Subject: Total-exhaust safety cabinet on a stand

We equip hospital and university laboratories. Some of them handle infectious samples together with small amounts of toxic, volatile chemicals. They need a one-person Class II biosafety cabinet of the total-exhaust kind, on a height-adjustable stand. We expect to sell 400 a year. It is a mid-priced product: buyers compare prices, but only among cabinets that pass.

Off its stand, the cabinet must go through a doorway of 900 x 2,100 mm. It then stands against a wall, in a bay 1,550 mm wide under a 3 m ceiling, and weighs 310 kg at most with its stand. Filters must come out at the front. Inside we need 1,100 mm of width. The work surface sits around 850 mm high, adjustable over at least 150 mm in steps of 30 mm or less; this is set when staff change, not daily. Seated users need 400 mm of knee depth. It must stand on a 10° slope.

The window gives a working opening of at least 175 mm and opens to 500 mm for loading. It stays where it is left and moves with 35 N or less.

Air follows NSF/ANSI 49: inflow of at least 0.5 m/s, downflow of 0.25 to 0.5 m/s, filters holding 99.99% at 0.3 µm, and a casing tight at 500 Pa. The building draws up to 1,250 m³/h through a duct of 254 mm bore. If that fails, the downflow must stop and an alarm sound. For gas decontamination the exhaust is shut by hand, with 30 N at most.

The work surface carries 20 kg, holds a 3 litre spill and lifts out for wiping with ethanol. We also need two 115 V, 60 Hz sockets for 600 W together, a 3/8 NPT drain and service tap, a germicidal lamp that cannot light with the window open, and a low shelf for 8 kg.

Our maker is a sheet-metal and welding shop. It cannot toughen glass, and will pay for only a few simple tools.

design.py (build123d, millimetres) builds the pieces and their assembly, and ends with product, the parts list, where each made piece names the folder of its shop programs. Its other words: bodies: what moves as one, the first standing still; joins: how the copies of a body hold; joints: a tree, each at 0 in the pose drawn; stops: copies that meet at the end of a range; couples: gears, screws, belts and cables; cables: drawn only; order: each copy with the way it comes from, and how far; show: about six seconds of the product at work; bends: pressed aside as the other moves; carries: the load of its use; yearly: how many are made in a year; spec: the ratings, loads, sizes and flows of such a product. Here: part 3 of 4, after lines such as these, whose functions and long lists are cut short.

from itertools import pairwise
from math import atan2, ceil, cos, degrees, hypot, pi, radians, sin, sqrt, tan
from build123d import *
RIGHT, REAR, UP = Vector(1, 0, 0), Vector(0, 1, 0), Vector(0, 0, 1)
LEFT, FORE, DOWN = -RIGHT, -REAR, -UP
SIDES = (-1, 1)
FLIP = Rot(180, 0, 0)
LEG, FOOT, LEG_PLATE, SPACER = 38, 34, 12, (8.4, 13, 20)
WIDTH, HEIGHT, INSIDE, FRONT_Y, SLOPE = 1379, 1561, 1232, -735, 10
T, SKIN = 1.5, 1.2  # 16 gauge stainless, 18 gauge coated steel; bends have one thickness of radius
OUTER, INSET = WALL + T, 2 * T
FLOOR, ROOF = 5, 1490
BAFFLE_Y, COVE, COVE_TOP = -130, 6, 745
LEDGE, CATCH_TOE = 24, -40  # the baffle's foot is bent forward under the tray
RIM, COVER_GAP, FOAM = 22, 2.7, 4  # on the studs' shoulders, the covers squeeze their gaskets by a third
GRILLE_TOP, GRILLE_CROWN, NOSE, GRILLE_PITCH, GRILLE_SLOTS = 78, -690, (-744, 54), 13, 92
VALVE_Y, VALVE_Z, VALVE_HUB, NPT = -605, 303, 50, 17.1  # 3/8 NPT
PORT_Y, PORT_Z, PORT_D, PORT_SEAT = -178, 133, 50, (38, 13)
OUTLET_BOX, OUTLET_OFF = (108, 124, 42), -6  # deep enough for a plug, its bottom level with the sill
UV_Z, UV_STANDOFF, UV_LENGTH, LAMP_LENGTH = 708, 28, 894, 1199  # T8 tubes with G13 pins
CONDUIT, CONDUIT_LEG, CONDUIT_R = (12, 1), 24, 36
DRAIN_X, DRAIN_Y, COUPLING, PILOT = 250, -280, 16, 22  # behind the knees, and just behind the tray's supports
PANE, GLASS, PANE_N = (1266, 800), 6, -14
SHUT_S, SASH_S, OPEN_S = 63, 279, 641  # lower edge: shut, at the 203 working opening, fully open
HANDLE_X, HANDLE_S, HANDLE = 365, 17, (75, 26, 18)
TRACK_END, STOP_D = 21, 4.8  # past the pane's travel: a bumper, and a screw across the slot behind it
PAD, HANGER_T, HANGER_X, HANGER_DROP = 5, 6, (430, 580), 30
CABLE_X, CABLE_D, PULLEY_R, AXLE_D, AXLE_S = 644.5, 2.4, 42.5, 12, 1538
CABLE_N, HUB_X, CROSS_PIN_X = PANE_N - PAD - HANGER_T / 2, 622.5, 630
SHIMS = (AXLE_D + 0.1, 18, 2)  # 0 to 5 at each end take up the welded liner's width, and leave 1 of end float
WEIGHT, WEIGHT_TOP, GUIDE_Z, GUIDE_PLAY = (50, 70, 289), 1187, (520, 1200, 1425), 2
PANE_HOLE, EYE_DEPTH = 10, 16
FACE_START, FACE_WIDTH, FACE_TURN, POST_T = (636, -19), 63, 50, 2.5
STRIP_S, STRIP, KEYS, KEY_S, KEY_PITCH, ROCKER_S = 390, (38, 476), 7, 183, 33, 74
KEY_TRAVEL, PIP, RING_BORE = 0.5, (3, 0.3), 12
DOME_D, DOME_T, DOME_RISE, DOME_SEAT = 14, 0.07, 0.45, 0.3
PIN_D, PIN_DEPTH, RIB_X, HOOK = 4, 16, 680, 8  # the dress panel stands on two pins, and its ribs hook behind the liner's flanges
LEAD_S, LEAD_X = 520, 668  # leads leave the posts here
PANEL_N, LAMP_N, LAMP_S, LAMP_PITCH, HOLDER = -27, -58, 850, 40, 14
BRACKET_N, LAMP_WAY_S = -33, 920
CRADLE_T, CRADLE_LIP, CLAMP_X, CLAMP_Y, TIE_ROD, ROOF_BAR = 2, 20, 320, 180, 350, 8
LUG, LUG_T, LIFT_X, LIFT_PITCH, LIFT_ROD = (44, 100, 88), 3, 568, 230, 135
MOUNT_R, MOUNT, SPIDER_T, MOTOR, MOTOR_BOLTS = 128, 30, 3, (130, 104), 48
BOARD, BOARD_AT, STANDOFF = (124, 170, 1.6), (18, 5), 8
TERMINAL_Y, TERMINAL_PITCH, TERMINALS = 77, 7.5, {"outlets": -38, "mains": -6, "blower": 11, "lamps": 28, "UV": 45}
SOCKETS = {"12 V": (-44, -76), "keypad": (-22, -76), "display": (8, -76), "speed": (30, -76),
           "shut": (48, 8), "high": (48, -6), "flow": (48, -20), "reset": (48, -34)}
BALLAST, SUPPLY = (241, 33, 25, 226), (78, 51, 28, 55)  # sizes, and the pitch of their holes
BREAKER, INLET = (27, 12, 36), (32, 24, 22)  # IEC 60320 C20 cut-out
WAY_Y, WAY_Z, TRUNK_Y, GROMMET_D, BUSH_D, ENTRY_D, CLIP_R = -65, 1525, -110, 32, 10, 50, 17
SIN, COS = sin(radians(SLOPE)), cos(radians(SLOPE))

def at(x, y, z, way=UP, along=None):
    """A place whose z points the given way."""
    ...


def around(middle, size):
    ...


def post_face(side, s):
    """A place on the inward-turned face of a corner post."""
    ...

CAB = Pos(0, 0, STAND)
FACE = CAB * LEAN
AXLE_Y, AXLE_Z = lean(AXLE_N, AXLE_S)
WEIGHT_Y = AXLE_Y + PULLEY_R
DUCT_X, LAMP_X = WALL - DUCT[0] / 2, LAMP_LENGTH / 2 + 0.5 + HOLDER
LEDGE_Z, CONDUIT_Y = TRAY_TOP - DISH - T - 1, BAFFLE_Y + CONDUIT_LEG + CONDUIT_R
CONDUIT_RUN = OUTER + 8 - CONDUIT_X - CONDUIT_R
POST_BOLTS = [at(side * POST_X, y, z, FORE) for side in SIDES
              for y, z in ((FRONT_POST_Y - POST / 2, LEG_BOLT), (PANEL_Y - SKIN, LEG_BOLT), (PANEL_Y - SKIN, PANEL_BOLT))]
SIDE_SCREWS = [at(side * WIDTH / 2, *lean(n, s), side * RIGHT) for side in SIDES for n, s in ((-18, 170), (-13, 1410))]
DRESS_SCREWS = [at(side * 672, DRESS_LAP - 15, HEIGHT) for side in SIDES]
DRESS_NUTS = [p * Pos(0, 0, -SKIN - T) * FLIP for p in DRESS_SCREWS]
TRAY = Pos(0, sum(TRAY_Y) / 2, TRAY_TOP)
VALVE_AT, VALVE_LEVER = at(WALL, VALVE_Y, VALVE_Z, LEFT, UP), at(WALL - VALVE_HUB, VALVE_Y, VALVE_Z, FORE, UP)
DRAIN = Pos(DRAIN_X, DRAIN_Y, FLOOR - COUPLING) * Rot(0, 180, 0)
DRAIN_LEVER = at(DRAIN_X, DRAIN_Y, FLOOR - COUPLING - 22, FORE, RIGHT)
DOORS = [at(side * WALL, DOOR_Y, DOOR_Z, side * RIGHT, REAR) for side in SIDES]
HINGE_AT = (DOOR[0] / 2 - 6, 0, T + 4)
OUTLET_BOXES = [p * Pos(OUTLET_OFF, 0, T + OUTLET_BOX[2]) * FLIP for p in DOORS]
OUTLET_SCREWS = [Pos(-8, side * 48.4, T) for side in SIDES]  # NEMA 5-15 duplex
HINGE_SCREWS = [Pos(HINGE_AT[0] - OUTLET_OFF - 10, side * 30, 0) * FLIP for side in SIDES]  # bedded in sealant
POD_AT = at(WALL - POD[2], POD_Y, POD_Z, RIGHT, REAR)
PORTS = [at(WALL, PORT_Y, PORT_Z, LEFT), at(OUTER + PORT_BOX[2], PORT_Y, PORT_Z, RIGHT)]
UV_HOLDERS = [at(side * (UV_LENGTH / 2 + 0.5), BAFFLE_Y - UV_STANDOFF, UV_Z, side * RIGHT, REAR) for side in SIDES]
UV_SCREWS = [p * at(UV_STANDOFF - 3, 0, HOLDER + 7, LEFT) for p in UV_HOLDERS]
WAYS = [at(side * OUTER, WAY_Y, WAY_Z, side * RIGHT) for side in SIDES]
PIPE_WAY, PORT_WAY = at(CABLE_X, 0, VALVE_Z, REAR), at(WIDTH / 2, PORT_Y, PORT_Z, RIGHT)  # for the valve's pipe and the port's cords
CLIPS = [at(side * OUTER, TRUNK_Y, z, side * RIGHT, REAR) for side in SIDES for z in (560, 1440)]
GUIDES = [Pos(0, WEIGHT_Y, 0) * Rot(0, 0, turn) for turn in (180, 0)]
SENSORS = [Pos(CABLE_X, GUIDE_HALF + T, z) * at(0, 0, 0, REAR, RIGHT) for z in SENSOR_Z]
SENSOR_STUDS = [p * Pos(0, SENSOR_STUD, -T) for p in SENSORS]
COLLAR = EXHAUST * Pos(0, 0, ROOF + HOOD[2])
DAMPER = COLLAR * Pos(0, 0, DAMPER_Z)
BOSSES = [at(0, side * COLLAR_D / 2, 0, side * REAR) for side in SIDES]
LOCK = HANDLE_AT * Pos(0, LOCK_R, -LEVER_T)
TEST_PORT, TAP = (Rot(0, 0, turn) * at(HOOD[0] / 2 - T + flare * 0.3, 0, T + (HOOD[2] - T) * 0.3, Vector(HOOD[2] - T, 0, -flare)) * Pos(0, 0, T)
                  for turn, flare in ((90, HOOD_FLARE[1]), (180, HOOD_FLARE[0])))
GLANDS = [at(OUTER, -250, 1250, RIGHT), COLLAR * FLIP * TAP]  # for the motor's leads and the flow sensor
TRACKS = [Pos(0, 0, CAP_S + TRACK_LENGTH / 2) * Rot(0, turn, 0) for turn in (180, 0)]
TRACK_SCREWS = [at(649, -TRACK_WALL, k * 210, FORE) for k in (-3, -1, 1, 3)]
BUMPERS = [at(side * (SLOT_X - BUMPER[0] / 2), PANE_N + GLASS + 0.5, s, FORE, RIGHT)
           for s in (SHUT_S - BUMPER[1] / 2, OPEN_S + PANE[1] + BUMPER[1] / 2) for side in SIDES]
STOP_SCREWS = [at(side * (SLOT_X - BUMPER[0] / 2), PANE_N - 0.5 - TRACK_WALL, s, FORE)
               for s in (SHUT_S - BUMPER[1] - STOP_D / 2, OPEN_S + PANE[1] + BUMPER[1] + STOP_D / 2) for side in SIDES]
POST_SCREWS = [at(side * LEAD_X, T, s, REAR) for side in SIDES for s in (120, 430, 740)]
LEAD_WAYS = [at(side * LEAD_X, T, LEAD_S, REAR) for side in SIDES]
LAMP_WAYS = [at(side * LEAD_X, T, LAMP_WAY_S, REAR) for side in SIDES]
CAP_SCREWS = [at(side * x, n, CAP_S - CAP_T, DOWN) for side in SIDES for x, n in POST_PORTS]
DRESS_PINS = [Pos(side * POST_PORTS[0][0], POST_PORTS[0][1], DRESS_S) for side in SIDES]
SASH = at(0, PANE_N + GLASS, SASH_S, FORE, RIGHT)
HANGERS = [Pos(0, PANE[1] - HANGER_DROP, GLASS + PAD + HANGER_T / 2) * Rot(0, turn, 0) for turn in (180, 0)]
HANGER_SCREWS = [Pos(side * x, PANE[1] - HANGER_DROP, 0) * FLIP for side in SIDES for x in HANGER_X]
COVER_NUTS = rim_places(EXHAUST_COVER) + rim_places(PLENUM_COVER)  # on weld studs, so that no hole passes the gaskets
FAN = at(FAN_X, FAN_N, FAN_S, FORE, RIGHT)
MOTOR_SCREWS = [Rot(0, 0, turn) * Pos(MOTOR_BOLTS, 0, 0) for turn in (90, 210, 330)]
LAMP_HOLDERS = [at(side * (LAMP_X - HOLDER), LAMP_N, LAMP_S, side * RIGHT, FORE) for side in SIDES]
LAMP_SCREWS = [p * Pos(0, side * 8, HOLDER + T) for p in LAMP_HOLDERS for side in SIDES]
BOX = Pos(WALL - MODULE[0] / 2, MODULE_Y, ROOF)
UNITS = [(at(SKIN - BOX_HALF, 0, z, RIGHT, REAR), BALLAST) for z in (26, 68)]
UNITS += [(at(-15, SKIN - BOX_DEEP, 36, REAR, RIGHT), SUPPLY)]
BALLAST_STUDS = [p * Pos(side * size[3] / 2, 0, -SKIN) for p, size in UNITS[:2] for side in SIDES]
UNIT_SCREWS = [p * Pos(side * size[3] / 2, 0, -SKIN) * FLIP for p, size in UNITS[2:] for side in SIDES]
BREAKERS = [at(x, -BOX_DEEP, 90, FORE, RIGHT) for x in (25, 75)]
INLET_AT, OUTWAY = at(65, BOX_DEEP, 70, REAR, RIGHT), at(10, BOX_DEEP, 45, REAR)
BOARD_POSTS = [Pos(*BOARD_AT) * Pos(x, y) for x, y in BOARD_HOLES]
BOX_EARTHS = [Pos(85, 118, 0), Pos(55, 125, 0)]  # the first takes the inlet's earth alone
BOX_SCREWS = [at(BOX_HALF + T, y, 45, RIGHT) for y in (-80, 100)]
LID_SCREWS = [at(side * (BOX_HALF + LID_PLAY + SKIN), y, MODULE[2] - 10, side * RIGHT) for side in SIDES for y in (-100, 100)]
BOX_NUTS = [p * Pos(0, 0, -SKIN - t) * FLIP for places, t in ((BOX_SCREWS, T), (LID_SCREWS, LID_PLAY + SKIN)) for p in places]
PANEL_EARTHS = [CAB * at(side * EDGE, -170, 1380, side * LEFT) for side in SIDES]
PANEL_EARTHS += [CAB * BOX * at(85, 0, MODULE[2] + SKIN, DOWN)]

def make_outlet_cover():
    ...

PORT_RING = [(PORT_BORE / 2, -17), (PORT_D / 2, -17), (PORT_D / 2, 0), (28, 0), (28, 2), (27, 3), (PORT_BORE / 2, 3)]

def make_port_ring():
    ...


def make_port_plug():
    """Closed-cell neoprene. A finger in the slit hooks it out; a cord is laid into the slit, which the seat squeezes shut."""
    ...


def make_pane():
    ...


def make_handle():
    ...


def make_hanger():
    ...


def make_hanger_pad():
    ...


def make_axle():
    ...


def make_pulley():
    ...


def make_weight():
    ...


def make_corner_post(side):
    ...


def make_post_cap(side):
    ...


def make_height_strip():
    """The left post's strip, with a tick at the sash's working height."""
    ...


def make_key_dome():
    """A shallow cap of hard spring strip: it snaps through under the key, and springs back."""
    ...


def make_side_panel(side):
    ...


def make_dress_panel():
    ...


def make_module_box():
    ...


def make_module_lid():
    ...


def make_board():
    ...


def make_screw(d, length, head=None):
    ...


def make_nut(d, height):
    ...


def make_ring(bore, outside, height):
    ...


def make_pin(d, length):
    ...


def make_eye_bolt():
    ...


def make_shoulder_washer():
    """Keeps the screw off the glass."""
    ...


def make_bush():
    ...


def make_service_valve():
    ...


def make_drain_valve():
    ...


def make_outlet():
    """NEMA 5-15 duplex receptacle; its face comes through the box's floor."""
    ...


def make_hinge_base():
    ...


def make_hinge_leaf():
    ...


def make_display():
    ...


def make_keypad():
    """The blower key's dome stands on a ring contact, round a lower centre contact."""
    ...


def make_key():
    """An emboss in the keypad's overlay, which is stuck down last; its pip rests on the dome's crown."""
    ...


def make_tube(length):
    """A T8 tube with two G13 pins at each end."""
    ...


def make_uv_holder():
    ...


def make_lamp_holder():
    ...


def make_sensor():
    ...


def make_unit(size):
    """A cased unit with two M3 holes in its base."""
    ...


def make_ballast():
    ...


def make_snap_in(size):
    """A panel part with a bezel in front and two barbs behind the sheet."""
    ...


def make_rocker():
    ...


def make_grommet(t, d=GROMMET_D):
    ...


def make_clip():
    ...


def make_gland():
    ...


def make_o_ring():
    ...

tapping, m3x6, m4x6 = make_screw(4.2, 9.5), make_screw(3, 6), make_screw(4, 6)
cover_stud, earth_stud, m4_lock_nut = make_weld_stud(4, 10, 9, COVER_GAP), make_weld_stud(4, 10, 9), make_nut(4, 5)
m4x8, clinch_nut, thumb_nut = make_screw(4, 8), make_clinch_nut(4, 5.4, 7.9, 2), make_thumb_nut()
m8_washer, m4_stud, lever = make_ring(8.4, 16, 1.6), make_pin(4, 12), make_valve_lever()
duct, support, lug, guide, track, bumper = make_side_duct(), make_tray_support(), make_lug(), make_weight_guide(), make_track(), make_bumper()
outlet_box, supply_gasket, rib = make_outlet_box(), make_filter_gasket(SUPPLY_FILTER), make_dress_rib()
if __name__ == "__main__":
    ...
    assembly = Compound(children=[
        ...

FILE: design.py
        CAB * VALVE_AT * make_service_valve(),  # Service valve
        CAB * VALVE_LEVER * lever,  # Valve lever
        CAB * VALVE_AT * Pos(0, 0, 0.8) * make_o_ring(),  # Valve seal
        CAB * VALVE_AT * Pos(0, 0, -T) * FLIP * make_nut(NPT, 6),  # Valve nut
        CAB * DRAIN * make_drain_valve(),  # Drain valve
        CAB * DRAIN_LEVER * lever,  # Drain lever
        *[CAB * p * Pos(OUTLET_SCREWS[0].position.X, 0, 0) * make_outlet() for p in OUTLET_BOXES],  # Outlet
        *[CAB * p * q * make_screw(3.5, 6.35, (6.9, 2.5)) for p in OUTLET_BOXES for q in OUTLET_SCREWS],  # Outlet screw
        *[CAB * p * make_hinge_base() for p in DOORS],  # Hinge base
        *[CAB * p * make_hinge_leaf() for p in DOORS],  # Hinge leaf
        *[CAB * p * q * m3x6 for p in OUTLET_BOXES for q in HINGE_SCREWS],  # Hinge screw
        *[CAB * p * make_outlet_cover() for p in DOORS],  # Outlet cover
        CAB * POD_AT * Pos(0, 0, T) * make_display(),  # Display
        *[CAB * p * make_port_ring() for p in PORTS],  # Port ring
        *[CAB * p * Pos(0, 0, PORT_RING[-1][1] - PORT_SEAT[1]) * make_port_plug() for p in PORTS],  # Port plug
        *[CAB * p * make_uv_holder() for p in UV_HOLDERS],  # UV holder
        *[CAB * p * make_screw(4.2, 13) for p in UV_SCREWS],  # UV holder screw
        CAB * at(0, BAFFLE_Y - UV_STANDOFF, UV_Z, RIGHT, REAR) * make_tube(UV_LENGTH),  # UV tube

        *[FACE * p * track for p in TRACKS],  # Sash track
        *[FACE * p * q * make_screw(4.2, 13) for p in TRACKS for q in TRACK_SCREWS],  # Track screw
        *[FACE * p * bumper for p in BUMPERS],  # Bumper
        *[FACE * p * make_screw(STOP_D, 16) for p in STOP_SCREWS],  # Stop screw
        FACE * SASH * make_pane(),  # Sash pane
        *[FACE * SASH * at(side * HANDLE_X, HANDLE_S, GLASS, RIGHT, REAR) * make_handle() for side in SIDES],  # Sash handle
        *[FACE * SASH * Pos(side * sum(HANGER_X) / 2, PANE[1] - HANGER_DROP, GLASS) * make_hanger_pad() for side in SIDES],  # Hanger pad
        *[FACE * SASH * p * make_hanger() for p in HANGERS],  # Hanger
        *[FACE * SASH * p * make_shoulder_washer() for p in HANGER_SCREWS],  # Pane washer
        *[FACE * SASH * p * Pos(0, 0, 1) * make_screw(6, 20, (10.5, 3.3)) for p in HANGER_SCREWS],  # Hanger screw
        *[CAB * at(side * OUTER, AXLE_Y, AXLE_Z, side * RIGHT) * make_bush() for side in SIDES],  # Axle bush
        CAB * at(0, AXLE_Y, AXLE_Z, RIGHT, REAR) * make_axle(),  # Axle
        *[CAB * at(side * (OUTER + 2.5), AXLE_Y, AXLE_Z, side * RIGHT) * make_ring(*SHIMS) for side in SIDES],  # Axle shim
        *[CAB * at(side * CABLE_X, AXLE_Y, AXLE_Z, side * RIGHT, REAR) * make_pulley() for side in SIDES],  # Pulley
        *[CAB * Pos(side * CROSS_PIN_X, AXLE_Y, AXLE_Z - 12) * make_pin(3, 24) for side in SIDES],  # Pulley pin
        *[CAB * Pos(side * CABLE_X, WEIGHT_Y, WEIGHT_TOP) * make_weight() for side in SIDES],  # Counterweight
        *[CAB * Pos(side * CABLE_X, WEIGHT_Y, WEIGHT_TOP) * make_eye_bolt() for side in SIDES],  # Eye bolt
        *[CAB * GUIDES[1] * p * m4_stud for p in SENSOR_STUDS],  # Sensor stud
        *[CAB * GUIDES[1] * p * make_sensor() for p in SENSORS],  # Sash sensor
        *[CAB * GUIDES[1] * p * Pos(0, 0, T + 5) * m4_lock_nut for p in SENSOR_STUDS],  # Sensor nut

        FACE * make_corner_post(-1),  # Left corner post
        FACE * make_corner_post(1),  # Right corner post
        FACE * make_post_cap(-1),  # Left post cap
        FACE * make_post_cap(1),  # Right post cap
        *[FACE * p * make_screw(4.8, 16) for p in CAP_SCREWS],  # Cap screw
        *[FACE * p * tapping for p in POST_SCREWS],  # Corner screw
        *[FACE * p * Pos(0, 0, -PIN_DEPTH) * make_pin(PIN_D, 24) for p in DRESS_PINS],  # Dress pin
        FACE * post_face(-1, STRIP_S) * make_height_strip(),  # Height strip
        FACE * post_face(-1, ROCKER_S) * make_rocker(),  # Reset switch
        FACE * post_face(1, STRIP_S) * make_keypad(),  # Keypad
        FACE * post_face(1, KEY_S) * Pos(0, 0, DOME_SEAT) * make_key_dome(),  # Key dome
        FACE * post_face(1, KEY_S) * make_key(),  # Blower key
        CAB * make_side_panel(-1),  # Left side panel
        CAB * make_side_panel(1),  # Right side panel
        *[CAB * p * tapping for p in SIDE_SCREWS],  # Side screw
        CAB * make_dress_panel(),  # Dress panel
        *[CAB * Pos(x, 0, 0) * rib for x in (-RIB_X - SKIN, RIB_X)],  # Dress rib
        *[CAB * p * m4x8 for p in DRESS_SCREWS],  # Dress screw
        *[CAB * p * clinch_nut for p in DRESS_NUTS],  # Dress nut
        *[FACE * p * make_lamp_holder() for p in LAMP_HOLDERS],  # Lamp holder
        *[FACE * p * m3x6 for p in LAMP_SCREWS],  # Lamp holder screw
        *[FACE * at(0, LAMP_N, s, RIGHT, REAR) * make_tube(LAMP_LENGTH) for s in around(LAMP_S, LAMP_PITCH)],  # Work lamp

        CAB * BOX * make_module_box(),  # Module box
        CAB * BOX * make_module_lid(),  # Module lid
        *[CAB * BOX * p * clinch_nut for p in BOX_NUTS],  # Module nut
        *[CAB * BOX * p * m4x6 for p in BOX_SCREWS + LID_SCREWS],  # Module screw
        *[CAB * BOX * p * make_ring(3, 4.2, STANDOFF) for p in BOARD_POSTS],  # Standoff
        CAB * BOX * Pos(*BOARD_AT, STANDOFF) * make_board(),  # Control board
        *[CAB * BOX * p * Pos(0, 0, STANDOFF + BOARD[2]) * m3x6 for p in BOARD_POSTS],  # Board screw
        CAB * BOX * UNITS[0][0] * make_ballast(),  # UV ballast
        CAB * BOX * UNITS[1][0] * make_ballast(),  # Lamp ballast
        CAB * BOX * UNITS[2][0] * make_unit(SUPPLY),  # Power supply
        *[CAB * BOX * p * make_screw(3, 5) for p in UNIT_SCREWS],  # Unit screw
        *[CAB * BOX * p * m4_stud for p in BALLAST_STUDS],  # Ballast stud
        *[CAB * BOX * p * Pos(0, 0, SKIN + 1) * m4_lock_nut for p in BALLAST_STUDS],  # Ballast nut
        *[CAB * BOX * p * make_snap_in(BREAKER) for p in BREAKERS],  # Breaker
        CAB * BOX * INLET_AT * make_snap_in(INLET),  # Mains inlet
        *[CAB * BOX * p * m4_stud for p in BOX_EARTHS],  # Earth stud
        *[CAB * BOX * p * Pos(0, 0, SKIN) * m4_lock_nut for p in BOX_EARTHS],  # Earth nut
        *[p * earth_stud for p in PANEL_EARTHS],  # Panel earth stud
        *[p * Pos(0, 0, 1) * m4_lock_nut for p in PANEL_EARTHS],  # Panel earth nut
        CAB * BOX * OUTWAY * make_grommet(SKIN, ENTRY_D),  # Cable entry
        *[CAB * p * make_grommet(T) for p in WAYS + [PIPE_WAY]],  # Wall grommet
        CAB * PORT_WAY * make_grommet(SKIN, PORT_D),  # Port grommet
        *[CAB * p * make_clip() for p in CLIPS],  # Cable clip
        *[FACE * p * make_grommet(T + POST_T, BUSH_D) for p in LEAD_WAYS],  # Post grommet
        *[FACE * p * make_grommet(T, BUSH_D) for p in LAMP_WAYS],  # Lamp grommet
        *[CAB * p * make_gland() for p in GLANDS],  # Cable gland
        *[CAB * p * Pos(0, 0, -T) * FLIP * make_nut(16, 5) for p in GLANDS],  # Gland nut
    ])


# ---- Product
UPHILL, OUTWARD = Vector(0, SIN, COS), Vector(0, -COS, SIN)
HANDS = list(zip((1, 2), SIDES, ("Left", "Right")))


def each(name, count, first=1):
    return [f"{name}-{k}" for k in range(first, first + count)]


def made(material, finish, *names, **words):
    return {name: {"folder": name.lower().replace(" ", "_"), "material": material, "finish": finish, **words} for name in names}


def bought(what, material, finish, grams, *threads):
    return {"bought": what, "material": material, "finish": finish, "grams": grams, "threads": list(threads)}


def thread(d, pitch, start, end, male=False, place=Pos()):
    return {"male": male, "d": d, "pitch": pitch, "from": (place * Pos(0, 0, start)).position, "to": (place * Pos(0, 0, end)).position}


def unit(what, size, grams):
    return bought(what, "steel DC01", "grey paint", grams, *[thread(3, 0.5, 0, 7, place=Pos(x, 0)) for x in around(0, size[3])])


def join(how, these, those):
    """Joins copies pair by pair, or each of them to one."""
    these, those = ([names] if isinstance(names, str) else names for names in (these, those))
    return [[a, b, how] for a, b in zip(these, those * len(these))]


def put(names, *moves):
    """A step of assembly; the moves lead from its place outward."""
    names = [names] if isinstance(names, str) else names
    return {"put": names, "path": list(moves)} if moves else {"put": names}


def drive(name, places, frame=CAB, travel=25, first=1):
    """A step for each way that these fasteners come from."""
    ways = {}
    for copy, place in zip(each(name, len(places), first), places):
        ways.setdefault(tuple(round(v, 4) for v in Plane(frame * place).z_dir), []).append(copy)
    return [put(names, Vector(way) * travel) for way, names in ways.items()]


def group(name, steps, *moves):
    return [{"group": name, "steps": steps}, put("@" + name, *moves)]


def earthed(k):
    """The stud is welded on before the panel is coated, the nut follows with the wire."""
    return [put(f"Panel earth {part}-{k}", Plane(PANEL_EARTHS[k - 1]).z_dir * 15) for part in ("stud", "nut")]


def spot(place):
    return place.position


STEEL, HARD, WHITE = "stainless steel 304", "stainless steel 420", "#e8e6e3 paint"
STANDARD = {
    "Post bolt": "ISO4017 M8x60", "Post washer": "ISO7089 M8", "Post nut": "ISO7040 M8", "Panel bolt": "ISO4017 M6x12", "Panel nut": "ISO7040 M6",
    "Cheek nut": "CLINCH M6", "Spider nut": "ISO7040 M6", "Motor screw": "ISO7045 M5x12", "Set screw": "ISO4026 M6x10", "Valve seal": "ORING 24x2",
    "Standoff": "STANDOFF M3x8", "Module nut": "CLINCH M4", "Module screw": "ISO7045 M4x6", "Unit screw": "ISO7045 M3x5",
    "Cable gland": "GLAND M16",  # with a sealing insert that has a hole for each lead
    **dict.fromkeys(("Shelf screw", "Cap screw", "Stop screw"), "TAPPING 4.8x16"),
    **dict.fromkeys(("Earth stud", "Ballast stud"), "STUD M4x12"),
    **dict.fromkeys(("Earth nut", "Panel earth nut", "Ballast nut", "Sensor nut"), "ISO10511 M4"),
    **dict.fromkeys(("Lamp holder screw", "Board screw"), "ISO7045 M3x6"),
}
STAINLESS = {
    "Base bolt": "ISO4017 M8x45", "Base washer": "ISO7089 M8", "Base nut": "ISO7040 M8", "Liner earth nut": "ISO7040 M6",
    "Quadrant bolt": "ISO4017 M5x16", "Wing nut": "DIN315 M5", "Tie rod": f"ROD M8x{TIE_ROD}", "Dome nut": "DIN1587 M8",
    "Lift rod": f"ROD M8x{LIFT_ROD}", "Lift collar nut": "ISO7040 M8", "Hanger screw": "ISO7380 M6x20", "Thumb nut": "DIN466 M4",
    "Hinge screw": "ISO7045 M3x6", "Corner screw": "TAPPING 4.2x9.5",
    **dict.fromkeys(("Knob screw", "Retainer screw", "Dress screw"), "ISO7045 M4x8"),
}
HARDENED = {  # to clinch in 304, or to form their thread in it
    "Dress nut": "CLINCH M4", "Side screw": "TAPPING 4.2x9.5", **dict.fromkeys(("UV holder screw", "Track screw"), "TAPPING 4.2x13"),
    "Panel pin": "STUD M4x8", **dict.fromkeys(("Sensor stud", "Catch stud"), "STUD M4x12"),
}

VALVE, DRAIN_VALVE, HINGE = "quarter-turn service valve, 3/8 NPT, serrated nozzle", "ball valve 3/8 NPT", "self-closing damped hinge"
ECM, MEMBRANE = "constant-airflow EC motor 115 V 370 W with thermal cut-out, PWM input and tacho output", "membrane keypad, 7 keys, 3.3 N"
PIECES = {
    **made("mild steel S235", WHITE, "Front post", "Rear post", "Low rail", "Top rail", "Rail plate", "Leg", "Leg plate"),
    **made("steel DC01", WHITE, "Back panel", "Stand shelf", "Left side panel", "Right side panel", "Dress panel", "Dress rib",
           "Module box", "Module lid"),
    **made("steel DC01", "grey paint", "Plenum", "Plenum lug", "Splitter", "Scroll", "Front cheek", "Rear cheek", "Inlet ring", "Motor spider"),
    **made(STEEL, STEEL, "Liner shell", "Left liner side", "Right liner side", "Baffle", "Filter shelf", "Exhaust box", "Front frame",
           "Shelf brace", "Roof bar", "Sash channel", "Side duct", "Filter retainer", "Tray support", "Lift bracket", "Outlet box", "Display pod",
           "Weight guide", "Intake frame", "Exhaust hood", "Collar", "Damper boss", "Quadrant", "Damper lever", "Damper shaft", "Damper disc",
           "Filter cradle", "Exhaust cover", "Plenum cover", "Towel catch", "Diffuser", "Work tray", "Tray knob", "Grille", "Outlet cover",
           "Hanger", "Axle", "Conduit", "Lamp bracket", "Port box", "Intake box"),
    **made("mild steel S235", "zinc steel", "Counterweight"),
    **made("aluminium 6063-T6", WHITE, "Left corner post", "Right corner post"),
    **made("aluminium 6063-T6", "#5b6466 paint", "Sash handle"),
    **made("ABS", "#39474a plastic", "Left post cap", "Right post cap"),
    **made("PVC", "#59625f plastic", "Sash track"),
    **made("PVC", "black plastic", "Port ring"),
    **made("acetal (POM)", "white plastic", "Pulley", "Hanger pad"),
    **made("PET", "#2f74c8 plastic", "Height strip"),
    **made("soda-lime glass", "clear", "Sash pane"),  # toughened after drilling
    **made("foam", "black rubber", "Exhaust cover gasket", "Plenum cover gasket", "Port plug"),
    **made("rubber EPDM", "black rubber", "Bumper"),
    **made("rubber EPDM", "grey rubber", "Sash wiper"),
    **made("foam", "grey rubber", "Damper seal"),
    **made("FR4", "green plastic", "Control board"),
    **made("stainless spring steel 301", STEEL, "Key dome", flexible=True),
    **{name: {"bought": size} for name, size in STANDARD.items()},
    **{name: {"bought": size, "material": STEEL, "finish": STEEL} for name, size in STAINLESS.items()},
    **{name: {"bought": size, "material": HARD, "finish": STEEL} for name, size in HARDENED.items()},
    "Foot": bought("levelling foot M12", "mild steel S235", "zinc steel", 150, thread(12, 1.75, 30, 75, True)),
    "Drain coupling": bought("flanged weld coupling 3/8 NPT", STEEL, STEEL, 50, thread(NPT, 1.411, 0, COUPLING)),
    "Liner earth stud": bought("flanged weld stud M6", STEEL, STEEL, 3, thread(6, 1, 1, 16, True)),
    "Cradle nut": bought("weld nut DIN 929 M8, stainless", STEEL, STEEL, 5, thread(8, 1.25, 0, 6.5)),
    "Lug nut": bought("weld nut DIN 929 M8", "mild steel S235", "grey paint", 5, thread(8, 1.25, 0, 6.5)),
    "Sealing washer": bought("bonded sealing washer M8", STEEL, STEEL, 2),
    "Prefilter": bought("pleated prefilter G4, 205 x 385 x 47", "card", "white plastic", 220),
    "Exhaust filter": bought("HEPA filter H14, 610 x 381 x 292", "aluminium 6063-T6", "aluminium", 9000),
    "Supply filter": bought("HEPA filter H14, 1118 x 381 x 75", "aluminium 6063-T6", "aluminium", 6000),
    "Exhaust gasket": bought("neoprene foam filter gasket, 610 x 381", "foam", "black rubber", 30),
    "Supply gasket": bought("neoprene foam filter gasket, 1118 x 381", "foam", "black rubber", 45),
    "Test plug": bought("silicone blanking plug 12", "silicone", "white plastic", 3),
    "Flow sensor": bought("thermal air velocity sensor, probe 10 x 130, 0 to 5 m/s, 12 V 0.5 W, output 0 to 5 V", STEEL, STEEL, 40),
    "Motor": bought(ECM, "steel DC01", "black paint", 5200, *[thread(5, 0.8, 0, -12, place=p) for p in MOTOR_SCREWS]),
    "Motor shaft": bought(ECM, "steel C45", "steel", 125),
    "Motor mount": bought("rubber mount 25 x 30, M6 studs", "rubber NR", "black rubber", 35,
                          thread(6, 1, 0, -10, True), thread(6, 1, MOUNT, MOUNT + 13, True)),
    "Blower wheel": bought("forward-curved blower wheel 220 x 154", "galvanised steel DX51D", "zinc steel", 1300,
                           thread(6, 1, 6.4, 15.5, place=at(0, 0, -12, RIGHT))),
    "Service valve": bought(VALVE, "brass CW617N", "chrome", 300, thread(NPT, 1.411, 0, -25, True)),
    "Valve lever": bought(VALVE, "brass CW617N", "chrome", 80),
    "Valve nut": bought("lock nut 3/8 NPSL", "brass C360", "brass", 12, thread(NPT, 1.411, 0, 6)),  # the shank is straight under it
    "Drain valve": bought(DRAIN_VALVE, "stainless steel 316", STEEL, 170, thread(NPT, 1.411, 0, -10, True), thread(NPT, 1.411, 44, 34)),
    "Drain lever": bought(DRAIN_VALVE, "stainless steel 316", STEEL, 70),
    "Outlet": bought("duplex GFCI outlet NEMA 5-15, 125 V 15 A, gasketed", "PC V0", "white plastic", 90,
                     *[thread(3.5, 0.794, 0, -4, place=Pos(0, p.position.Y)) for p in OUTLET_SCREWS]),
    "Hinge base": bought(HINGE, STEEL, STEEL, 60,
                         *[thread(3, 0.5, OUTLET_BOX[2], OUTLET_BOX[2] - 6, place=Pos(HINGE_AT[0] - 10, p.position.Y)) for p in HINGE_SCREWS]),
    "Hinge leaf": bought(HINGE, STEEL, STEEL, 25),
    "Display": bought("colour display 4.3 in, 12 V 1 W, behind cover glass", "glass", "#1f5fd0 plastic", 110),
    "Keypad": bought(MEMBRANE, "PET", "#2f74c8 plastic", 30),
    "Blower key": bought(MEMBRANE, "PET", "#6fb0ee plastic", 0.3),
    "Reset switch": bought("momentary rocker switch, snap-in for a 20 hole, 12 V", "PA6", "black plastic", 6),
    "UV tube": bought("germicidal UV tube T8, 254 nm, 30 W", "quartz glass", "#e4e8ee plastic", 140),
    "UV holder": bought("lamp holder G13, sealed, with spring contacts", "PBT-GF30 V0", "white plastic", 20),
    "Work lamp": bought("fluorescent lamp T8, 32 W, 3100 lm", "glass", "white plastic", 190),
    "Lamp holder": bought("twin lamp holder G13 with spring contacts", "PBT-GF30 V0", "white plastic", 30,
                          *[thread(3, 0.5, HOLDER, HOLDER - 8, place=Pos(0, side * 8)) for side in SIDES]),
    "Dress pin": bought("slotted spring pin ISO 8752 4 x 24", "stainless spring steel 301", STEEL, 1.5),
    "Axle bush": bought("clip-in flanged plain bearing 12 x 14", "acetal (POM)", "grey plastic", 2),
    "Axle shim": bought("shim rings DIN 988 12 x 18, stainless, stacked to fit", STEEL, STEEL, 2),
    "Eye bolt": bought("eye bolt DIN 580 M8", "mild steel S235", "zinc steel", 60, thread(8, 1.25, 0, -13, True)),
    "Sash sensor": bought("flat inductive proximity sensor, 12 V, PNP, closes on metal within 6 mm", "PBT-GF30", "black plastic", 10),
    "UV ballast": bought("electronic ballast 115 V, one 30 W tube", "steel DC01", "grey paint", 400),
    "Lamp ballast": bought("electronic ballast 115 V, two 32 W tubes", "steel DC01", "grey paint", 450),
    "Power supply": unit("enclosed power supply 115 V to 12 V 25 W, fused", SUPPLY, 200),
    "Breaker": bought("snap-in rocker switch and circuit breaker 115 V 7 A", "PA6 V0", "dark grey plastic", 20),
    "Mains inlet": bought("snap-in mains inlet IEC 60320 C20, 3-pin with earth, 115 V 16 A", "PA6 V0", "black plastic", 20),
    "Cable entry": bought("snap-in cable entry plate 50 for 20 leads, with strain relief", "rubber EPDM", "black rubber", 15),
    "Wall grommet": bought("grommet 32 for 1.5 sheet", "rubber EPDM", "black rubber", 4),
    "Port grommet": bought("grommet 50 for 1.2 sheet", "rubber EPDM", "black rubber", 6),
    "Cable clip": bought("self-adhesive tie mount 28 with its tie", "PA6", "white plastic", 3),
    "Cover stud": bought("shoulder weld stud M4 x 10, shoulder 9 x 2.7, stainless", STEEL, STEEL, 2, thread(4, 0.7, COVER_GAP, 10, True)),
    "Cover nut": bought("flange nut M4, flange 12, stainless", STEEL, STEEL, 1.3, thread(4, 0.7, 0, 4)),
    "Diffuser stud": bought("weld stud ISO 13918 PT M4 x 10, stainless", STEEL, STEEL, 1, thread(4, 0.7, 1, 10, True)),
    "Retainer nut": bought("blind self-clinching nut M4, hardened stainless", HARD, STEEL, 3, thread(4, 0.7, -0.9, 8)),
    "Lift stop": bought("spacer 8.4 x 13 x 85, stainless", STEEL, STEEL, 52),
    "Panel earth stud": bought("flanged weld stud M4 x 10", "mild steel S235", "zinc steel", 1.5, thread(4, 0.7, 1, 10, True)),
    "Base spacer": bought("spacer 8.4 x 13 x 20", "mild steel S235", "zinc steel", 12),
    "Pane washer": bought("nylon shoulder washer M6", "PA6", "white plastic", 0.4),
    "Pulley pin": bought("slotted spring pin ISO 8752 3 x 24", "stainless spring steel 301", STEEL, 0.8),
    "Outlet screw": bought("pan head screw 6-32 x 1/4, stainless", STEEL, STEEL, 1, thread(3.5, 0.794, 0, -6.35, True)),
    "Post grommet": bought("grommet 10 for 4 sheet", "rubber EPDM", "black rubber", 1),
    "Lamp grommet": bought("grommet 10 for 1.5 sheet", "rubber EPDM", "black rubber", 1),
    "Gland nut": bought("gland lock nut M16 x 1.5", "PA6", "grey plastic", 2, thread(16, 1.5, 0, 5)),
}
for name, threads in (("Leg plate", [thread(12, 1.75, 0, LEG_PLATE)]), ("Counterweight", [thread(8, 1.25, 0, -EYE_DEPTH)])):
    PIECES[name]["threads"] = threads

LINER_SIDES, CORNER_POSTS = ([f"{hand} {name}-1" for _, _, hand in HANDS] for name in ("liner side", "corner post"))
COVER_COUNT = len(COVER_NUTS)
JOINS = [
    *join("weld", each("Low rail", 2) + each("Top rail", 2), each("Front post", 2)),  # MIG
    *join("weld", each("Low rail", 2) + each("Top rail", 2), each("Rear post", 2)),
    *join("weld", each("Leg plate", 4), each("Leg", 4)), *join("weld", each("Rail plate", 2), each("Top rail", 2)),
    *[[piece + "-1", side, "weld"] for piece in ("Liner shell", "Baffle", "Filter shelf", "Front frame", "Sash channel")
      for side in LINER_SIDES],  # TIG, gas-tight; the trough's fillets are ground to R3, and drawn sharp
    *join("weld", ["Baffle-1", "Exhaust box-1", "Front frame-1", "Drain coupling-1", "Intake box-1", "Exhaust hood-1",
                   *each("Tray support", 3), *each("Roof bar", 2)], "Liner shell-1"),
    *join("weld", ["Baffle-1", "Front frame-1", LINER_SIDES[0]], "Exhaust box-1"),
    *join("weld", ["Baffle-1", "Front frame-1", "Sash channel-1", *each("Side duct", 2), *each("Filter retainer", 3, 3),
                   *each("Lift bracket", 2)], "Filter shelf-1"),
    *join("weld", "Sash channel-1", "Front frame-1"), *join("weld", ["Baffle-1", "Filter shelf-1", *each("Side duct", 2)], "Shelf brace-1"),
    *join("weld", each("Side duct", 2) + each("Conduit", 2), "Baffle-1"), *join("weld", each("Side duct", 2), "Sash channel-1"),
    *join("weld", each("Lift bracket", 2), each("Side duct", 2)), *join("weld", each("Diffuser stud", 4), sorted(each("Side duct", 2) * 2)),
    *[pair for name in ("Outlet box", "Weight guide", "Side duct", "Conduit", "Lamp bracket") for pair in join("weld", each(name, 2), LINER_SIDES)],
    *join("weld", ["Display pod-1", "Port box-1", "Liner earth stud-1"], LINER_SIDES[1]), *join("weld", "Intake frame-1", "Intake box-1"),
    *join("weld", "Collar-1", "Exhaust hood-1"), *join("weld", each("Damper boss", 2), "Collar-1"),
    *join("weld", "Quadrant-1", "Damper boss-1"), *join("weld", ["Damper lever-1", "Damper disc-1"], "Damper shaft-1"),
    *join("weld", each("Cradle nut", 4), "Filter cradle-1"), *join("weld", each("Lug nut", 4), each("Plenum lug", 4)),
    *join("weld", ["Splitter-1", "Scroll-1", "Front cheek-1", "Rear cheek-1", *each("Plenum lug", 4)], "Plenum-1"),
    *join("weld", ["Front cheek-1", "Rear cheek-1"], "Scroll-1"), *join("weld", each("Dress rib", 2), "Dress panel-1"),
    *join("weld", "Quadrant bolt-1", "Quadrant-1"), *join("weld", each("Cover stud", COVER_COUNT), "Front frame-1"),
    *join("weld", each("Panel earth stud", 3), ["Left side panel-1", "Right side panel-1", "Module lid-1"]),  # masked for coating
    *join("press", each("Cheek nut", 3), "Front cheek-1"), *join("press", each("Sensor stud", 2), "Weight guide-2"),
    *join("press", each("Standoff", 6) + each("Earth stud", 2) + each("Ballast stud", 4) + each("Module nut", 6), "Module box-1"),
    *join("press", each("Catch stud", 4), "Baffle-1"), *join("press", each("Retainer nut", 2), "Filter shelf-1"),
    *join("press", each("Panel pin", 6), sorted(LINER_SIDES * 3)), *join("press", each("Dress nut", 2), LINER_SIDES),
    *join("press", each("Pulley pin", 2), "Axle-1"), *join("press", each("Pulley pin", 2), each("Pulley", 2)),
    *join("press", each("Dress pin", 2), CORNER_POSTS), *join("snap", each("Axle bush", 2), LINER_SIDES),
    *join("press", "Test plug-1", "Exhaust hood-1"), *join("press", each("Port plug", 2), each("Port ring", 2)),  # in and out by hand
    *join("clamp", "Flow sensor-1", "Cable gland-2"),  # the gland's cap draws its seal tight round the probe
    *join("glue", "Sash wiper-1", "Sash channel-1"),
    *join("glue", each("Port ring", 2), [LINER_SIDES[1], "Port box-1"]), *join("glue", "Display-1", "Display pod-1"),  # silicone sealant
    *join("glue", each("UV holder", 2), "Baffle-1"),  # the same, over the conduits' mouths
    *join("glue", "Damper seal-1", "Damper disc-1"), *join("glue", each("Bumper", 4), each("Sash track", 2)),
    *join("glue", each("Sash handle", 2), "Sash pane-1"), *join("glue", each("Outlet cover", 2), each("Hinge leaf", 2)),  # acrylic foam tape
    *join("glue", "Keypad-1", "Right corner post-1"), *join("glue", "Height strip-1", "Left corner post-1"),
    *join("glue", "Exhaust cover gasket-1", "Exhaust cover-1"), *join("glue", "Plenum cover gasket-1", "Plenum cover-1"),
    *join("glue", "Exhaust gasket-1", "Exhaust filter-1"), *join("glue", each("Supply gasket", 2), "Supply filter-1"),
    *join("snap", [*each("Breaker", 2), "Mains inlet-1", "Cable entry-1"], "Module box-1"),
    *join("snap", "Reset switch-1", "Left corner post-1"), *join("snap", each("Wall grommet", 3), LINER_SIDES + LINER_SIDES[1:]),
    *join("snap", "Port grommet-1", "Right side panel-1"), *join("glue", each("Cable clip", 4), sorted(LINER_SIDES * 2)),
    *join("snap", each("UV holder", 2), "UV tube-1"),  # G13 pins go down a slot, and a quarter turn locks them
    *join("snap", sorted(each("Lamp holder", 2) * 2), each("Work lamp", 2)),
    *join("snap", each("Post grommet", 2), CORNER_POSTS), *join("snap", each("Lamp grommet", 2), LINER_SIDES),
    # Thread-locking compound on what turns or shakes
    *join("glue", each("Dome nut", 8), each("Tie rod", 4) + each("Lift rod", 4)), *join("glue", each("Lift collar nut", 4), each("Lift rod", 4)),
    *join("glue", each("Motor screw", 3), "Motor-1"), *join("glue", "Set screw-1", "Blower wheel-1"),
    *join("glue", each("Hanger screw", 4), sorted(each("Hanger", 2) * 2)), *join("glue", each("Eye bolt", 2), each("Counterweight", 2)),
    *join("glue", each("Knob screw", 2), each("Tray knob", 2)),
    *join("rests", "Prefilter-1", "Intake frame-1"),
]

BODIES = {
    "frame": [],
    "sash": ["Sash pane-1", *each("Sash handle", 2), *each("Hanger pad", 2), *each("Hanger", 2), *each("Pane washer", 4), *each("Hanger screw", 4)],
    "axle": ["Axle-1", *each("Pulley", 2), *each("Pulley pin", 2)],
    "blower": ["Motor shaft-1", "Blower wheel-1", "Set screw-1"],
    "damper": ["Damper shaft-1", "Damper lever-1", "Damper disc-1", "Damper seal-1"],
    "wing nut": ["Wing nut-1"],
    "tray": ["Work tray-1", *each("Tray knob", 2), *each("Knob screw", 2)],
    "grille": ["Grille-1"], "valve": ["Valve lever-1"], "drain": ["Drain lever-1"], "key": ["Blower key-1"],
    **{f"weight {k}": [f"Counterweight-{k}", f"Eye bolt-{k}"] for k in (1, 2)},
    **{f"cover {k}": [f"Outlet cover-{k}", f"Hinge leaf-{k}"] for k in (1, 2)},
}


def joint(name, kind, place, axis, **words):
    return {"name": name, "type": kind, "on": "frame", "moves": name, "at": spot(place), "axis": axis, **words}


SHUT, OPEN = SHUT_S - SASH_S, OPEN_S - SASH_S
JOINTS = [  # legs, feet, lift rods and tie rods are set with a spanner, and stand here fixed
    joint("sash", "slide", FACE * SASH, UPHILL, range=[SHUT, OPEN]),
    joint("axle", "hinge", CAB * Pos(0, AXLE_Y, AXLE_Z), LEFT),
    *[joint(f"weight {k}", "slide", CAB * Pos(side * CABLE_X, WEIGHT_Y, WEIGHT_TOP), DOWN, range=[SHUT, OPEN]) for k, side, _ in HANDS],
    joint("blower", "hinge", FACE * FAN, OUTWARD),
    joint("wing nut", "screw", CAB * DAMPER * LOCK, FORE, range=[0, 4500], pitch=0.8, comes_out=True),
    joint("damper", "hinge", CAB * DAMPER, REAR, range=[0, 90], after={"wing nut": 180}, holds_by=["Wing nut-1", "Damper lever-1"]),
    joint("valve", "hinge", CAB * VALVE_LEVER, FORE, range=[0, 90], holds_by=["Valve lever-1", "Service valve-1"]),
    joint("drain", "hinge", CAB * DRAIN_LEVER, REAR, range=[0, 90], holds_by=["Drain lever-1", "Drain valve-1"]),
    *[joint(f"cover {k}", "hinge", CAB * DOORS[k - 1] * Pos(HINGE_AT), side * DOWN, range=[0, 90],
            holds_by="hand") for k, side, _ in HANDS],  # the hinge's own spring shuts it
    joint("key", "slide", FACE * post_face(1, KEY_S), -Plane(FACE * post_face(1, KEY_S)).z_dir, range=[0, KEY_TRAVEL]),
    joint("tray", "slide", CAB * TRAY, UP, range=[0, 100], loose=True),  # raised by both knobs, then drawn out forward
    joint("grille", "slide", CAB * Pos(0, GRILLE_CROWN, GRILLE_TOP), (0, 0.6, 0.8), range=[0, 60], loose=True,
          after={"tray": 100}),  # by hand it is tipped as it is lifted
]

ORDER = [
    *[{"group": f"end {k}", "steps": [put(f"Rear post-{k}"), put([f"Low rail-{k}", f"Top rail-{k}"], FORE * 50),
                                      put(f"Front post-{k}", FORE * 50), put(f"Rail plate-{k}", UP * 20)]} for k in (1, 2)],
    put("@end 1"), put("Back panel-1", RIGHT * 100), put("@end 2", RIGHT * 100),
    *[step for k in range(1, 5) for step in group(f"leg {k}", [
        put(f"Leg-{k}"), put(f"Leg plate-{k}", DOWN * 20), put(f"Foot-{k}", DOWN * 60)], DOWN * 320)],
    *drive("Post bolt", POST_BOLTS, Pos(), 70), put(each("Post washer", 6), REAR * 20), put(each("Post nut", 6), REAR * 20),
    put("Stand shelf-1", FORE * 20, UP * 45, RIGHT * 1400), put(each("Shelf screw", 2), UP * 20),
    put(each("Panel bolt", 2), FORE * 20), put(each("Panel nut", 2), REAR * 20),
    *group("liner", [
        put("Liner shell-1"), put("Drain coupling-1", DOWN * 20),
        put("Intake box-1", UP * 20), put("Intake frame-1", UP * 20), put("Exhaust hood-1", UP * 20),
        put(["Collar-1", *each("Roof bar", 2)], UP * 20), *drive("Damper boss", BOSSES),
        *group("quadrant", [put("Quadrant-1"), put("Quadrant bolt-1", REAR * 25)], FORE * 20),
        put("Damper shaft-1", FORE * 300), put("Damper lever-1", FORE * 20), put("Damper disc-1", UP * 270),
        *group("baffle", [put("Baffle-1"), put(each("Catch stud", 4), UP * 20), put(each("Conduit", 2), REAR * 20)], FORE * 700),
        *[step for k, side, _ in HANDS for step in group(f"wall {k}", [
            put(LINER_SIDES[k - 1]), put(each("Panel pin", 3, 3 * k - 2), FORE * 20), put(f"Dress nut-{k}", DOWN * 20)], side * RIGHT * 50)],
        put("Exhaust box-1", FORE * 500),
        *group("shelf", [put("Filter shelf-1"), put(each("Retainer nut", 2), UPHILL * -20), put(each("Filter retainer", 3, 3), UPHILL * 20)],
               FORE * 600),
        *[step for k, side, _ in HANDS for step in group(f"duct {k}", [
            put(f"Side duct-{k}"), put(each("Diffuser stud", 2, 2 * k - 1), UPHILL * -20)], UPHILL * -10, side * LEFT * 50, FORE * 600)],
        put("Shelf brace-1", FORE * 10, UPHILL * -60, FORE * 600), put(each("Lift bracket", 2), UPHILL * -60, FORE * 600),
        put("Sash channel-1", UPHILL * -15, OUTWARD * 100), put(each("Tray support", 3), UP * 80, FORE * 600),
        *group("front frame", [put("Front frame-1"), put(each("Cover stud", COVER_COUNT), OUTWARD * 10)], OUTWARD * 50),
        put(each("Lamp bracket", 2), OUTWARD * 20),
        put("Display pod-1", LEFT * 30, FORE * 300), put("Liner earth stud-1", LEFT * 20), put("Port box-1", RIGHT * 100),
        put("Outlet box-1", LEFT * 100), put("Outlet box-2", RIGHT * 100), put("Weight guide-1", LEFT * 100),
        *group("guide", [put("Weight guide-2"), put(each("Sensor stud", 2), FORE * 20)], RIGHT * 100),
    ], UP * 100),
    put(each("Base washer", 4), UP * 10), put(each("Base bolt", 4), UP * 50), put(each("Base spacer", 4), DOWN * 40),
    put(each("Base nut", 4), DOWN * 20), put("Damper seal-1", UP * 270),
    put("Wing nut-1", FORE * 20), put("Test plug-1", Plane(COLLAR * FLIP * TEST_PORT).z_dir * 20), put("Prefilter-1", UP * 60),
    put(["Drain valve-1", "Drain lever-1"], DOWN * 20), put("Display-1", RIGHT * 100),
    *group("valve", [put(["Service valve-1", "Valve lever-1"]), put("Valve seal-1", RIGHT * 40)], LEFT * 40), put("Valve nut-1", RIGHT * 30),
    *[step for k, side, _ in HANDS for step in (
        put(f"Outlet-{k}", side * RIGHT * 50), put(each("Outlet screw", 2, 2 * k - 1), side * LEFT * 40),
        *group(f"cover {k}", [put([f"Hinge base-{k}", f"Hinge leaf-{k}"]), put(f"Outlet cover-{k}", side * LEFT * 20)],
               side * LEFT * 200, FORE * 500),
        put(each("Hinge screw", 2, 2 * k - 1), side * RIGHT * 20), put(f"Wall grommet-{k}", side * RIGHT * 20),
        put(f"Axle bush-{k}", side * RIGHT * 20),
        *group(f"weight {k}", [put(f"Counterweight-{k}"), put(f"Eye bolt-{k}", UP * 20)],
               UP * (GUIDE_Z[1] + WEIGHT[2] - WEIGHT_TOP + 3), side * RIGHT * 100))],
    *drive("Cable gland", GLANDS), put("Gland nut-1", LEFT * 20), put("Gland nut-2", Plane(GLANDS[1]).z_dir * -20, DOWN * 300, FORE * 600),
    *drive("Flow sensor", GLANDS[1:], travel=140),
    put("Liner earth nut-1", LEFT * 20), put(each("Lamp grommet", 2), OUTWARD * -15),
    put("Wall grommet-3", REAR * 20), *drive("Cable clip", CLIPS), put(each("Sash sensor", 2), REAR * 20), put(each("Sensor nut", 2), REAR * 20),
    *group("cradle", [put("Filter cradle-1"), put(each("Cradle nut", 4), DOWN * 20)], FORE * 600),
    *group("exhaust filter", [put("Exhaust filter-1"), put("Exhaust gasket-1", UP * 20)], FORE * 600),
    put(each("Sealing washer", 4), UP * 10), put(each("Tie rod", 4), UP * 360), put(each("Dome nut", 4), UP * 20),
    *[step for k in range(1, 5) for step in group(f"lift {k}", [
        put(f"Lift rod-{k}"), put(f"Dome nut-{k + 4}", UPHILL * -20), put(f"Sealing washer-{k + 4}", UPHILL * 140)], UPHILL * -200, FORE * 700)],
    *[put(each(name, 4), UPHILL * 125, OUTWARD * 500) for name in ("Lift collar nut", "Lift stop")],
    *group("supply filter", [put("Supply filter-1"), put("Supply gasket-1", UPHILL * -20), put("Supply gasket-2", UPHILL * 20)],
           UPHILL * 4, OUTWARD * 500),
    put(each("Filter retainer", 2), OUTWARD * 50), put(each("Retainer screw", 2), UPHILL * 20, OUTWARD * 50),
    *group("plenum", [
        put("Plenum-1"), put("Splitter-1", UPHILL * -100), put(each("Plenum lug", 4), UPHILL * 150), put(each("Lug nut", 4), UPHILL * 10),
        put("Scroll-1", UPHILL * 20), put("Rear cheek-1", UPHILL * 400),
        *group("cheek", [put("Front cheek-1"), put(each("Cheek nut", 3), OUTWARD * -10)], UPHILL * 20, OUTWARD * 200),
        *group("rotor", [put(["Motor-1", "Motor shaft-1"]), put("Blower wheel-1", OUTWARD * -100), put("Set screw-1", RIGHT * 20)], OUTWARD * 200),
        put("Inlet ring-1", OUTWARD * 50), put(each("Motor mount", 3), OUTWARD * 20), put("Motor spider-1", OUTWARD * 20),
        put(each("Motor screw", 3) + each("Spider nut", 3), OUTWARD * 20),
    ], UPHILL * 25.5, OUTWARD * 500),  # over the tips of the lift rods, which then draw it down
    *[step for cover in ("Exhaust cover", "Plenum cover")
      for step in group(cover, [put(cover + "-1"), put(cover + " gasket-1", OUTWARD * -20)], OUTWARD * 30)],
    put(each("Cover nut", COVER_COUNT), OUTWARD * 20),
    put("Diffuser-1", UPHILL * -60, FORE * 700), put(each("Thumb nut", 4, 5), UPHILL * -100, FORE * 700),
    put("Sash wiper-1", UPHILL * -20, OUTWARD * 100),
    put(each("UV holder", 2), FORE * 30), *drive("UV holder screw", UV_SCREWS), put("UV tube-1", FORE * 40),
    put("Towel catch-1", FORE * 130, UP * 80, FORE * 600) | {"turn": {"at": spot(CAB * Pos(0, CATCH_TOE, LEDGE_Z)), "axis": RIGHT, "angle": 8}},
    put(each("Thumb nut", 4), DOWN * 12, FORE * 100, UP * 100, FORE * 700), *drive("Port ring", PORTS), *drive("Port plug", PORTS),
    *group("tray", [put("Work tray-1"), put(each("Tray knob", 2), UP * 20), put(each("Knob screw", 2), DOWN * 20)], UP * 20, FORE * 700),
    put("Grille-1", UP * 60, FORE * 200),
    *[put(f"Sash track-{k}", OUTWARD * 10, UPHILL * 20, side * LEFT * 60, OUTWARD * 80) for k, side, _ in HANDS],
    put(each("Track screw", 8), OUTWARD * 25), put(each("Bumper", 2), UPHILL * -30), put(each("Stop screw", 2), OUTWARD * 25),
    *group("sash", [put("Sash pane-1"), put(each("Sash handle", 2) + each("Hanger pad", 2), OUTWARD * 20), put(each("Hanger", 2), OUTWARD * 20),
                    put(each("Pane washer", 4), OUTWARD * -10), put(each("Hanger screw", 4), OUTWARD * -30)], UPHILL * 1400),
    put(each("Bumper", 2, 3), UPHILL * 30), put(each("Stop screw", 2, 3), OUTWARD * 25),
    put("Axle-1", RIGHT * 1400), *[put(f"{name}-{k}", side * RIGHT * 80) for name in ("Axle shim", "Pulley") for k, side, _ in HANDS],
    put(each("Pulley pin", 2), DOWN * 30),
    *[step for k, side, hand in HANDS for step in group(f"corner {k}", [
        put(f"{hand} corner post-1"), put(f"{hand} post cap-1", UPHILL * -20), put(each("Cap screw", 2, 2 * k - 1), UPHILL * -50),
        put(f"Dress pin-{k}", UPHILL * 30),
        *[put(names, Plane(FACE * post_face(side, 0)).z_dir * 30)
          for names in ([["Height strip-1", "Reset switch-1"]], ["Keypad-1", "Key dome-1", "Blower key-1"])[k - 1]]], OUTWARD * 80)],
    *[put([*each("Corner screw", 3, 3 * k - 2), f"Post grommet-{k}"], OUTWARD * -15, side * RIGHT * 50) for k, side, _ in HANDS],
    *group("module", [
        put("Module box-1"), put(each("Standoff", 6) + each("Earth stud", 2), DOWN * 20), put(each("Ballast stud", 4), LEFT * 20),
        *drive("Module nut", BOX_NUTS, travel=10), put(each("Earth nut", 2), UP * 20),
        put(["UV ballast-1", "Lamp ballast-1"], RIGHT * 15, UP * 120), put(each("Ballast nut", 4), RIGHT * 15),
        put("Control board-1", UP * 120), put(each("Board screw", 6), UP * 20), put("Power supply-1", UP * 120),
        *drive("Unit screw", UNIT_SCREWS), put(each("Breaker", 2), FORE * 50), put(["Mains inlet-1", "Cable entry-1"], REAR * 40),
        *group("lid", [put("Module lid-1"), *earthed(3)], UP * 30), *drive("Module screw", LID_SCREWS, first=len(BOX_SCREWS) + 1)], UP * 120),
    *drive("Module screw", BOX_SCREWS),
    put(each("Lamp holder", 2), OUTWARD * 60), *drive("Lamp holder screw", LAMP_SCREWS, FACE), put(each("Work lamp", 2), OUTWARD * 60),
    *group("dress panel", [put("Dress panel-1"), put("Dress rib-1", LEFT * 100), put("Dress rib-2", RIGHT * 100)], UPHILL * 12, OUTWARD * 200),
    *drive("Dress screw", DRESS_SCREWS),
    *[step for k, side, hand in HANDS for step in group(f"side {k}", [put(f"{hand} side panel-1"), *earthed(k)], REAR * 8, side * RIGHT * 50)],
    *drive("Side screw", SIDE_SCREWS), put("Port grommet-1", RIGHT * 20),
]


def sash_cable(side, shift):
    """From the hanger, over the pulley, to the weight's eye."""
    x = side * CABLE_X + shift
    wrap = [radians(turn) for turn in (-SLOPE, -50, -90, -135, -180)]
    over = [["frame", spot(CAB * Pos(x, AXLE_Y - PULLEY_R * cos(a), AXLE_Z - PULLEY_R * sin(a))), (0, -sin(a), cos(a))] for a in wrap]
    return {"d": CABLE_D, "finish": STEEL, "through": [
        ["sash", spot(FACE * Pos(x, CABLE_N, SASH_S + PANE[1] - HANGER_DROP + 18.5)), UPHILL], *over,
        [f"weight {1 + (side > 0)}", spot(CAB * Pos(x, WEIGHT_Y, WEIGHT_TOP + 32)), DOWN]]}


def via(frame, *points):
    return [spot(frame * Pos(point)) for point in points]


def lead(d, *runs, finish="grey rubber"):
    """A cable in straight runs, rounded at each corner; over 3 across it is sheathed, with several cores."""
    points, through = [point for run in runs for point in run], []
    for a, b in pairwise(points):
        way, corner = (b - a).normalized(), min(2 * d, (b - a).length / 3)
        through += [["frame", a + way * corner * (a is not points[0]), way], ["frame", b - way * corner * (b is not points[-1]), way]]
    return {"d": d, "finish": finish, "through": through}


def stub(place, length=12):
    """Where a lead leaves a part."""
    return via(place, (0, 0, 0), (0, 0, length))


def on_board(name, pin=0):
    """Screw terminals open toward the board's edge, sockets upward."""
    x, y = SOCKETS.get(name) or (TERMINALS[name] - pin * TERMINAL_PITCH, TERMINAL_Y)
    out = REAR if name in TERMINALS else UP
    return via(IN_BOX * Pos(*BOARD_AT, STANDOFF + BOARD[2]) * Pos(x, y, 3), out * 4.5, out * 18, out * 18 + UP * 25)


def on_unit(k, end):
    place, size = UNITS[k]
    return stub(IN_BOX * place * Pos(end * (size[0] / 2 - 20), 0, size[2]))


def loom(slot, side, level, from_module):
    """Over the roof, through a side wall and down its tie mounts to a level; each cable has its slot in the bundle."""
    u, v = (2.4 * sqrt(slot + 0.5) * part(2.4 * slot) for part in (cos, sin))
    x, y, z = spot(BOX * OUTWAY) + (1.5 * u, 0, 1.5 * v)
    rear, down = [(x, -14, z), (-560, -14, z)] * (side < 0), (side * (OUTER + CLIP_R + u), TRUNK_Y + v)
    return via(CAB, *[(x, y - 25, z), (x, y + 25, z)] * from_module, *rear, *[(side * x, WAY_Y + u, WAY_Z + v) for x in (580, 650 + u)],
               (*down, ROOF), (*down, level))


def to_lamps(side):
    """Past the weight's guide, through the liner's front flange and round the hanger's way."""
    x, s = LAMP_X - HOLDER / 2, LAMP_WAY_S
    points = ((680, 60, s), (LEAD_X, 20, s), (LEAD_X, LAMP_N, s), (x, LAMP_N, s), (x, LAMP_N, LAMP_S + 34))
    return via(CAB, (side * 680, TRUNK_Y - 60, 890)) + via(FACE, *[(side * x, n, s) for x, n, s in points])


def to_uv(place):
    """Through a conduit, from its mouth in the side hollow."""
    bend = [(CONDUIT_R * (1 - cos(radians(a))), CONDUIT_LEG + CONDUIT_R * sin(radians(a)), 0) for a in (90, 60, 30, 0)]
    return via(CAB * place, (CONDUIT_R + CONDUIT_RUN + 25, CONDUIT_LEG + CONDUIT_R, 0), *bend, (0, 3, 0))


def to_post(side, s, depth):
    return (via(CAB, (side * 680, TRUNK_Y - 60, 490)) + via(FACE, (side * 680, 60, LEAD_S), (side * LEAD_X, 20, LEAD_S), (side * LEAD_X, -16, LEAD_S))
            + via(FACE * post_face(side, s), (0, 0, -22), (0, 0, -depth)))


IN_BOX, LIVE, NEUTRAL, GROUND = CAB * BOX, *({"finish": colour + " plastic"} for colour in ("black", "white", "green"))
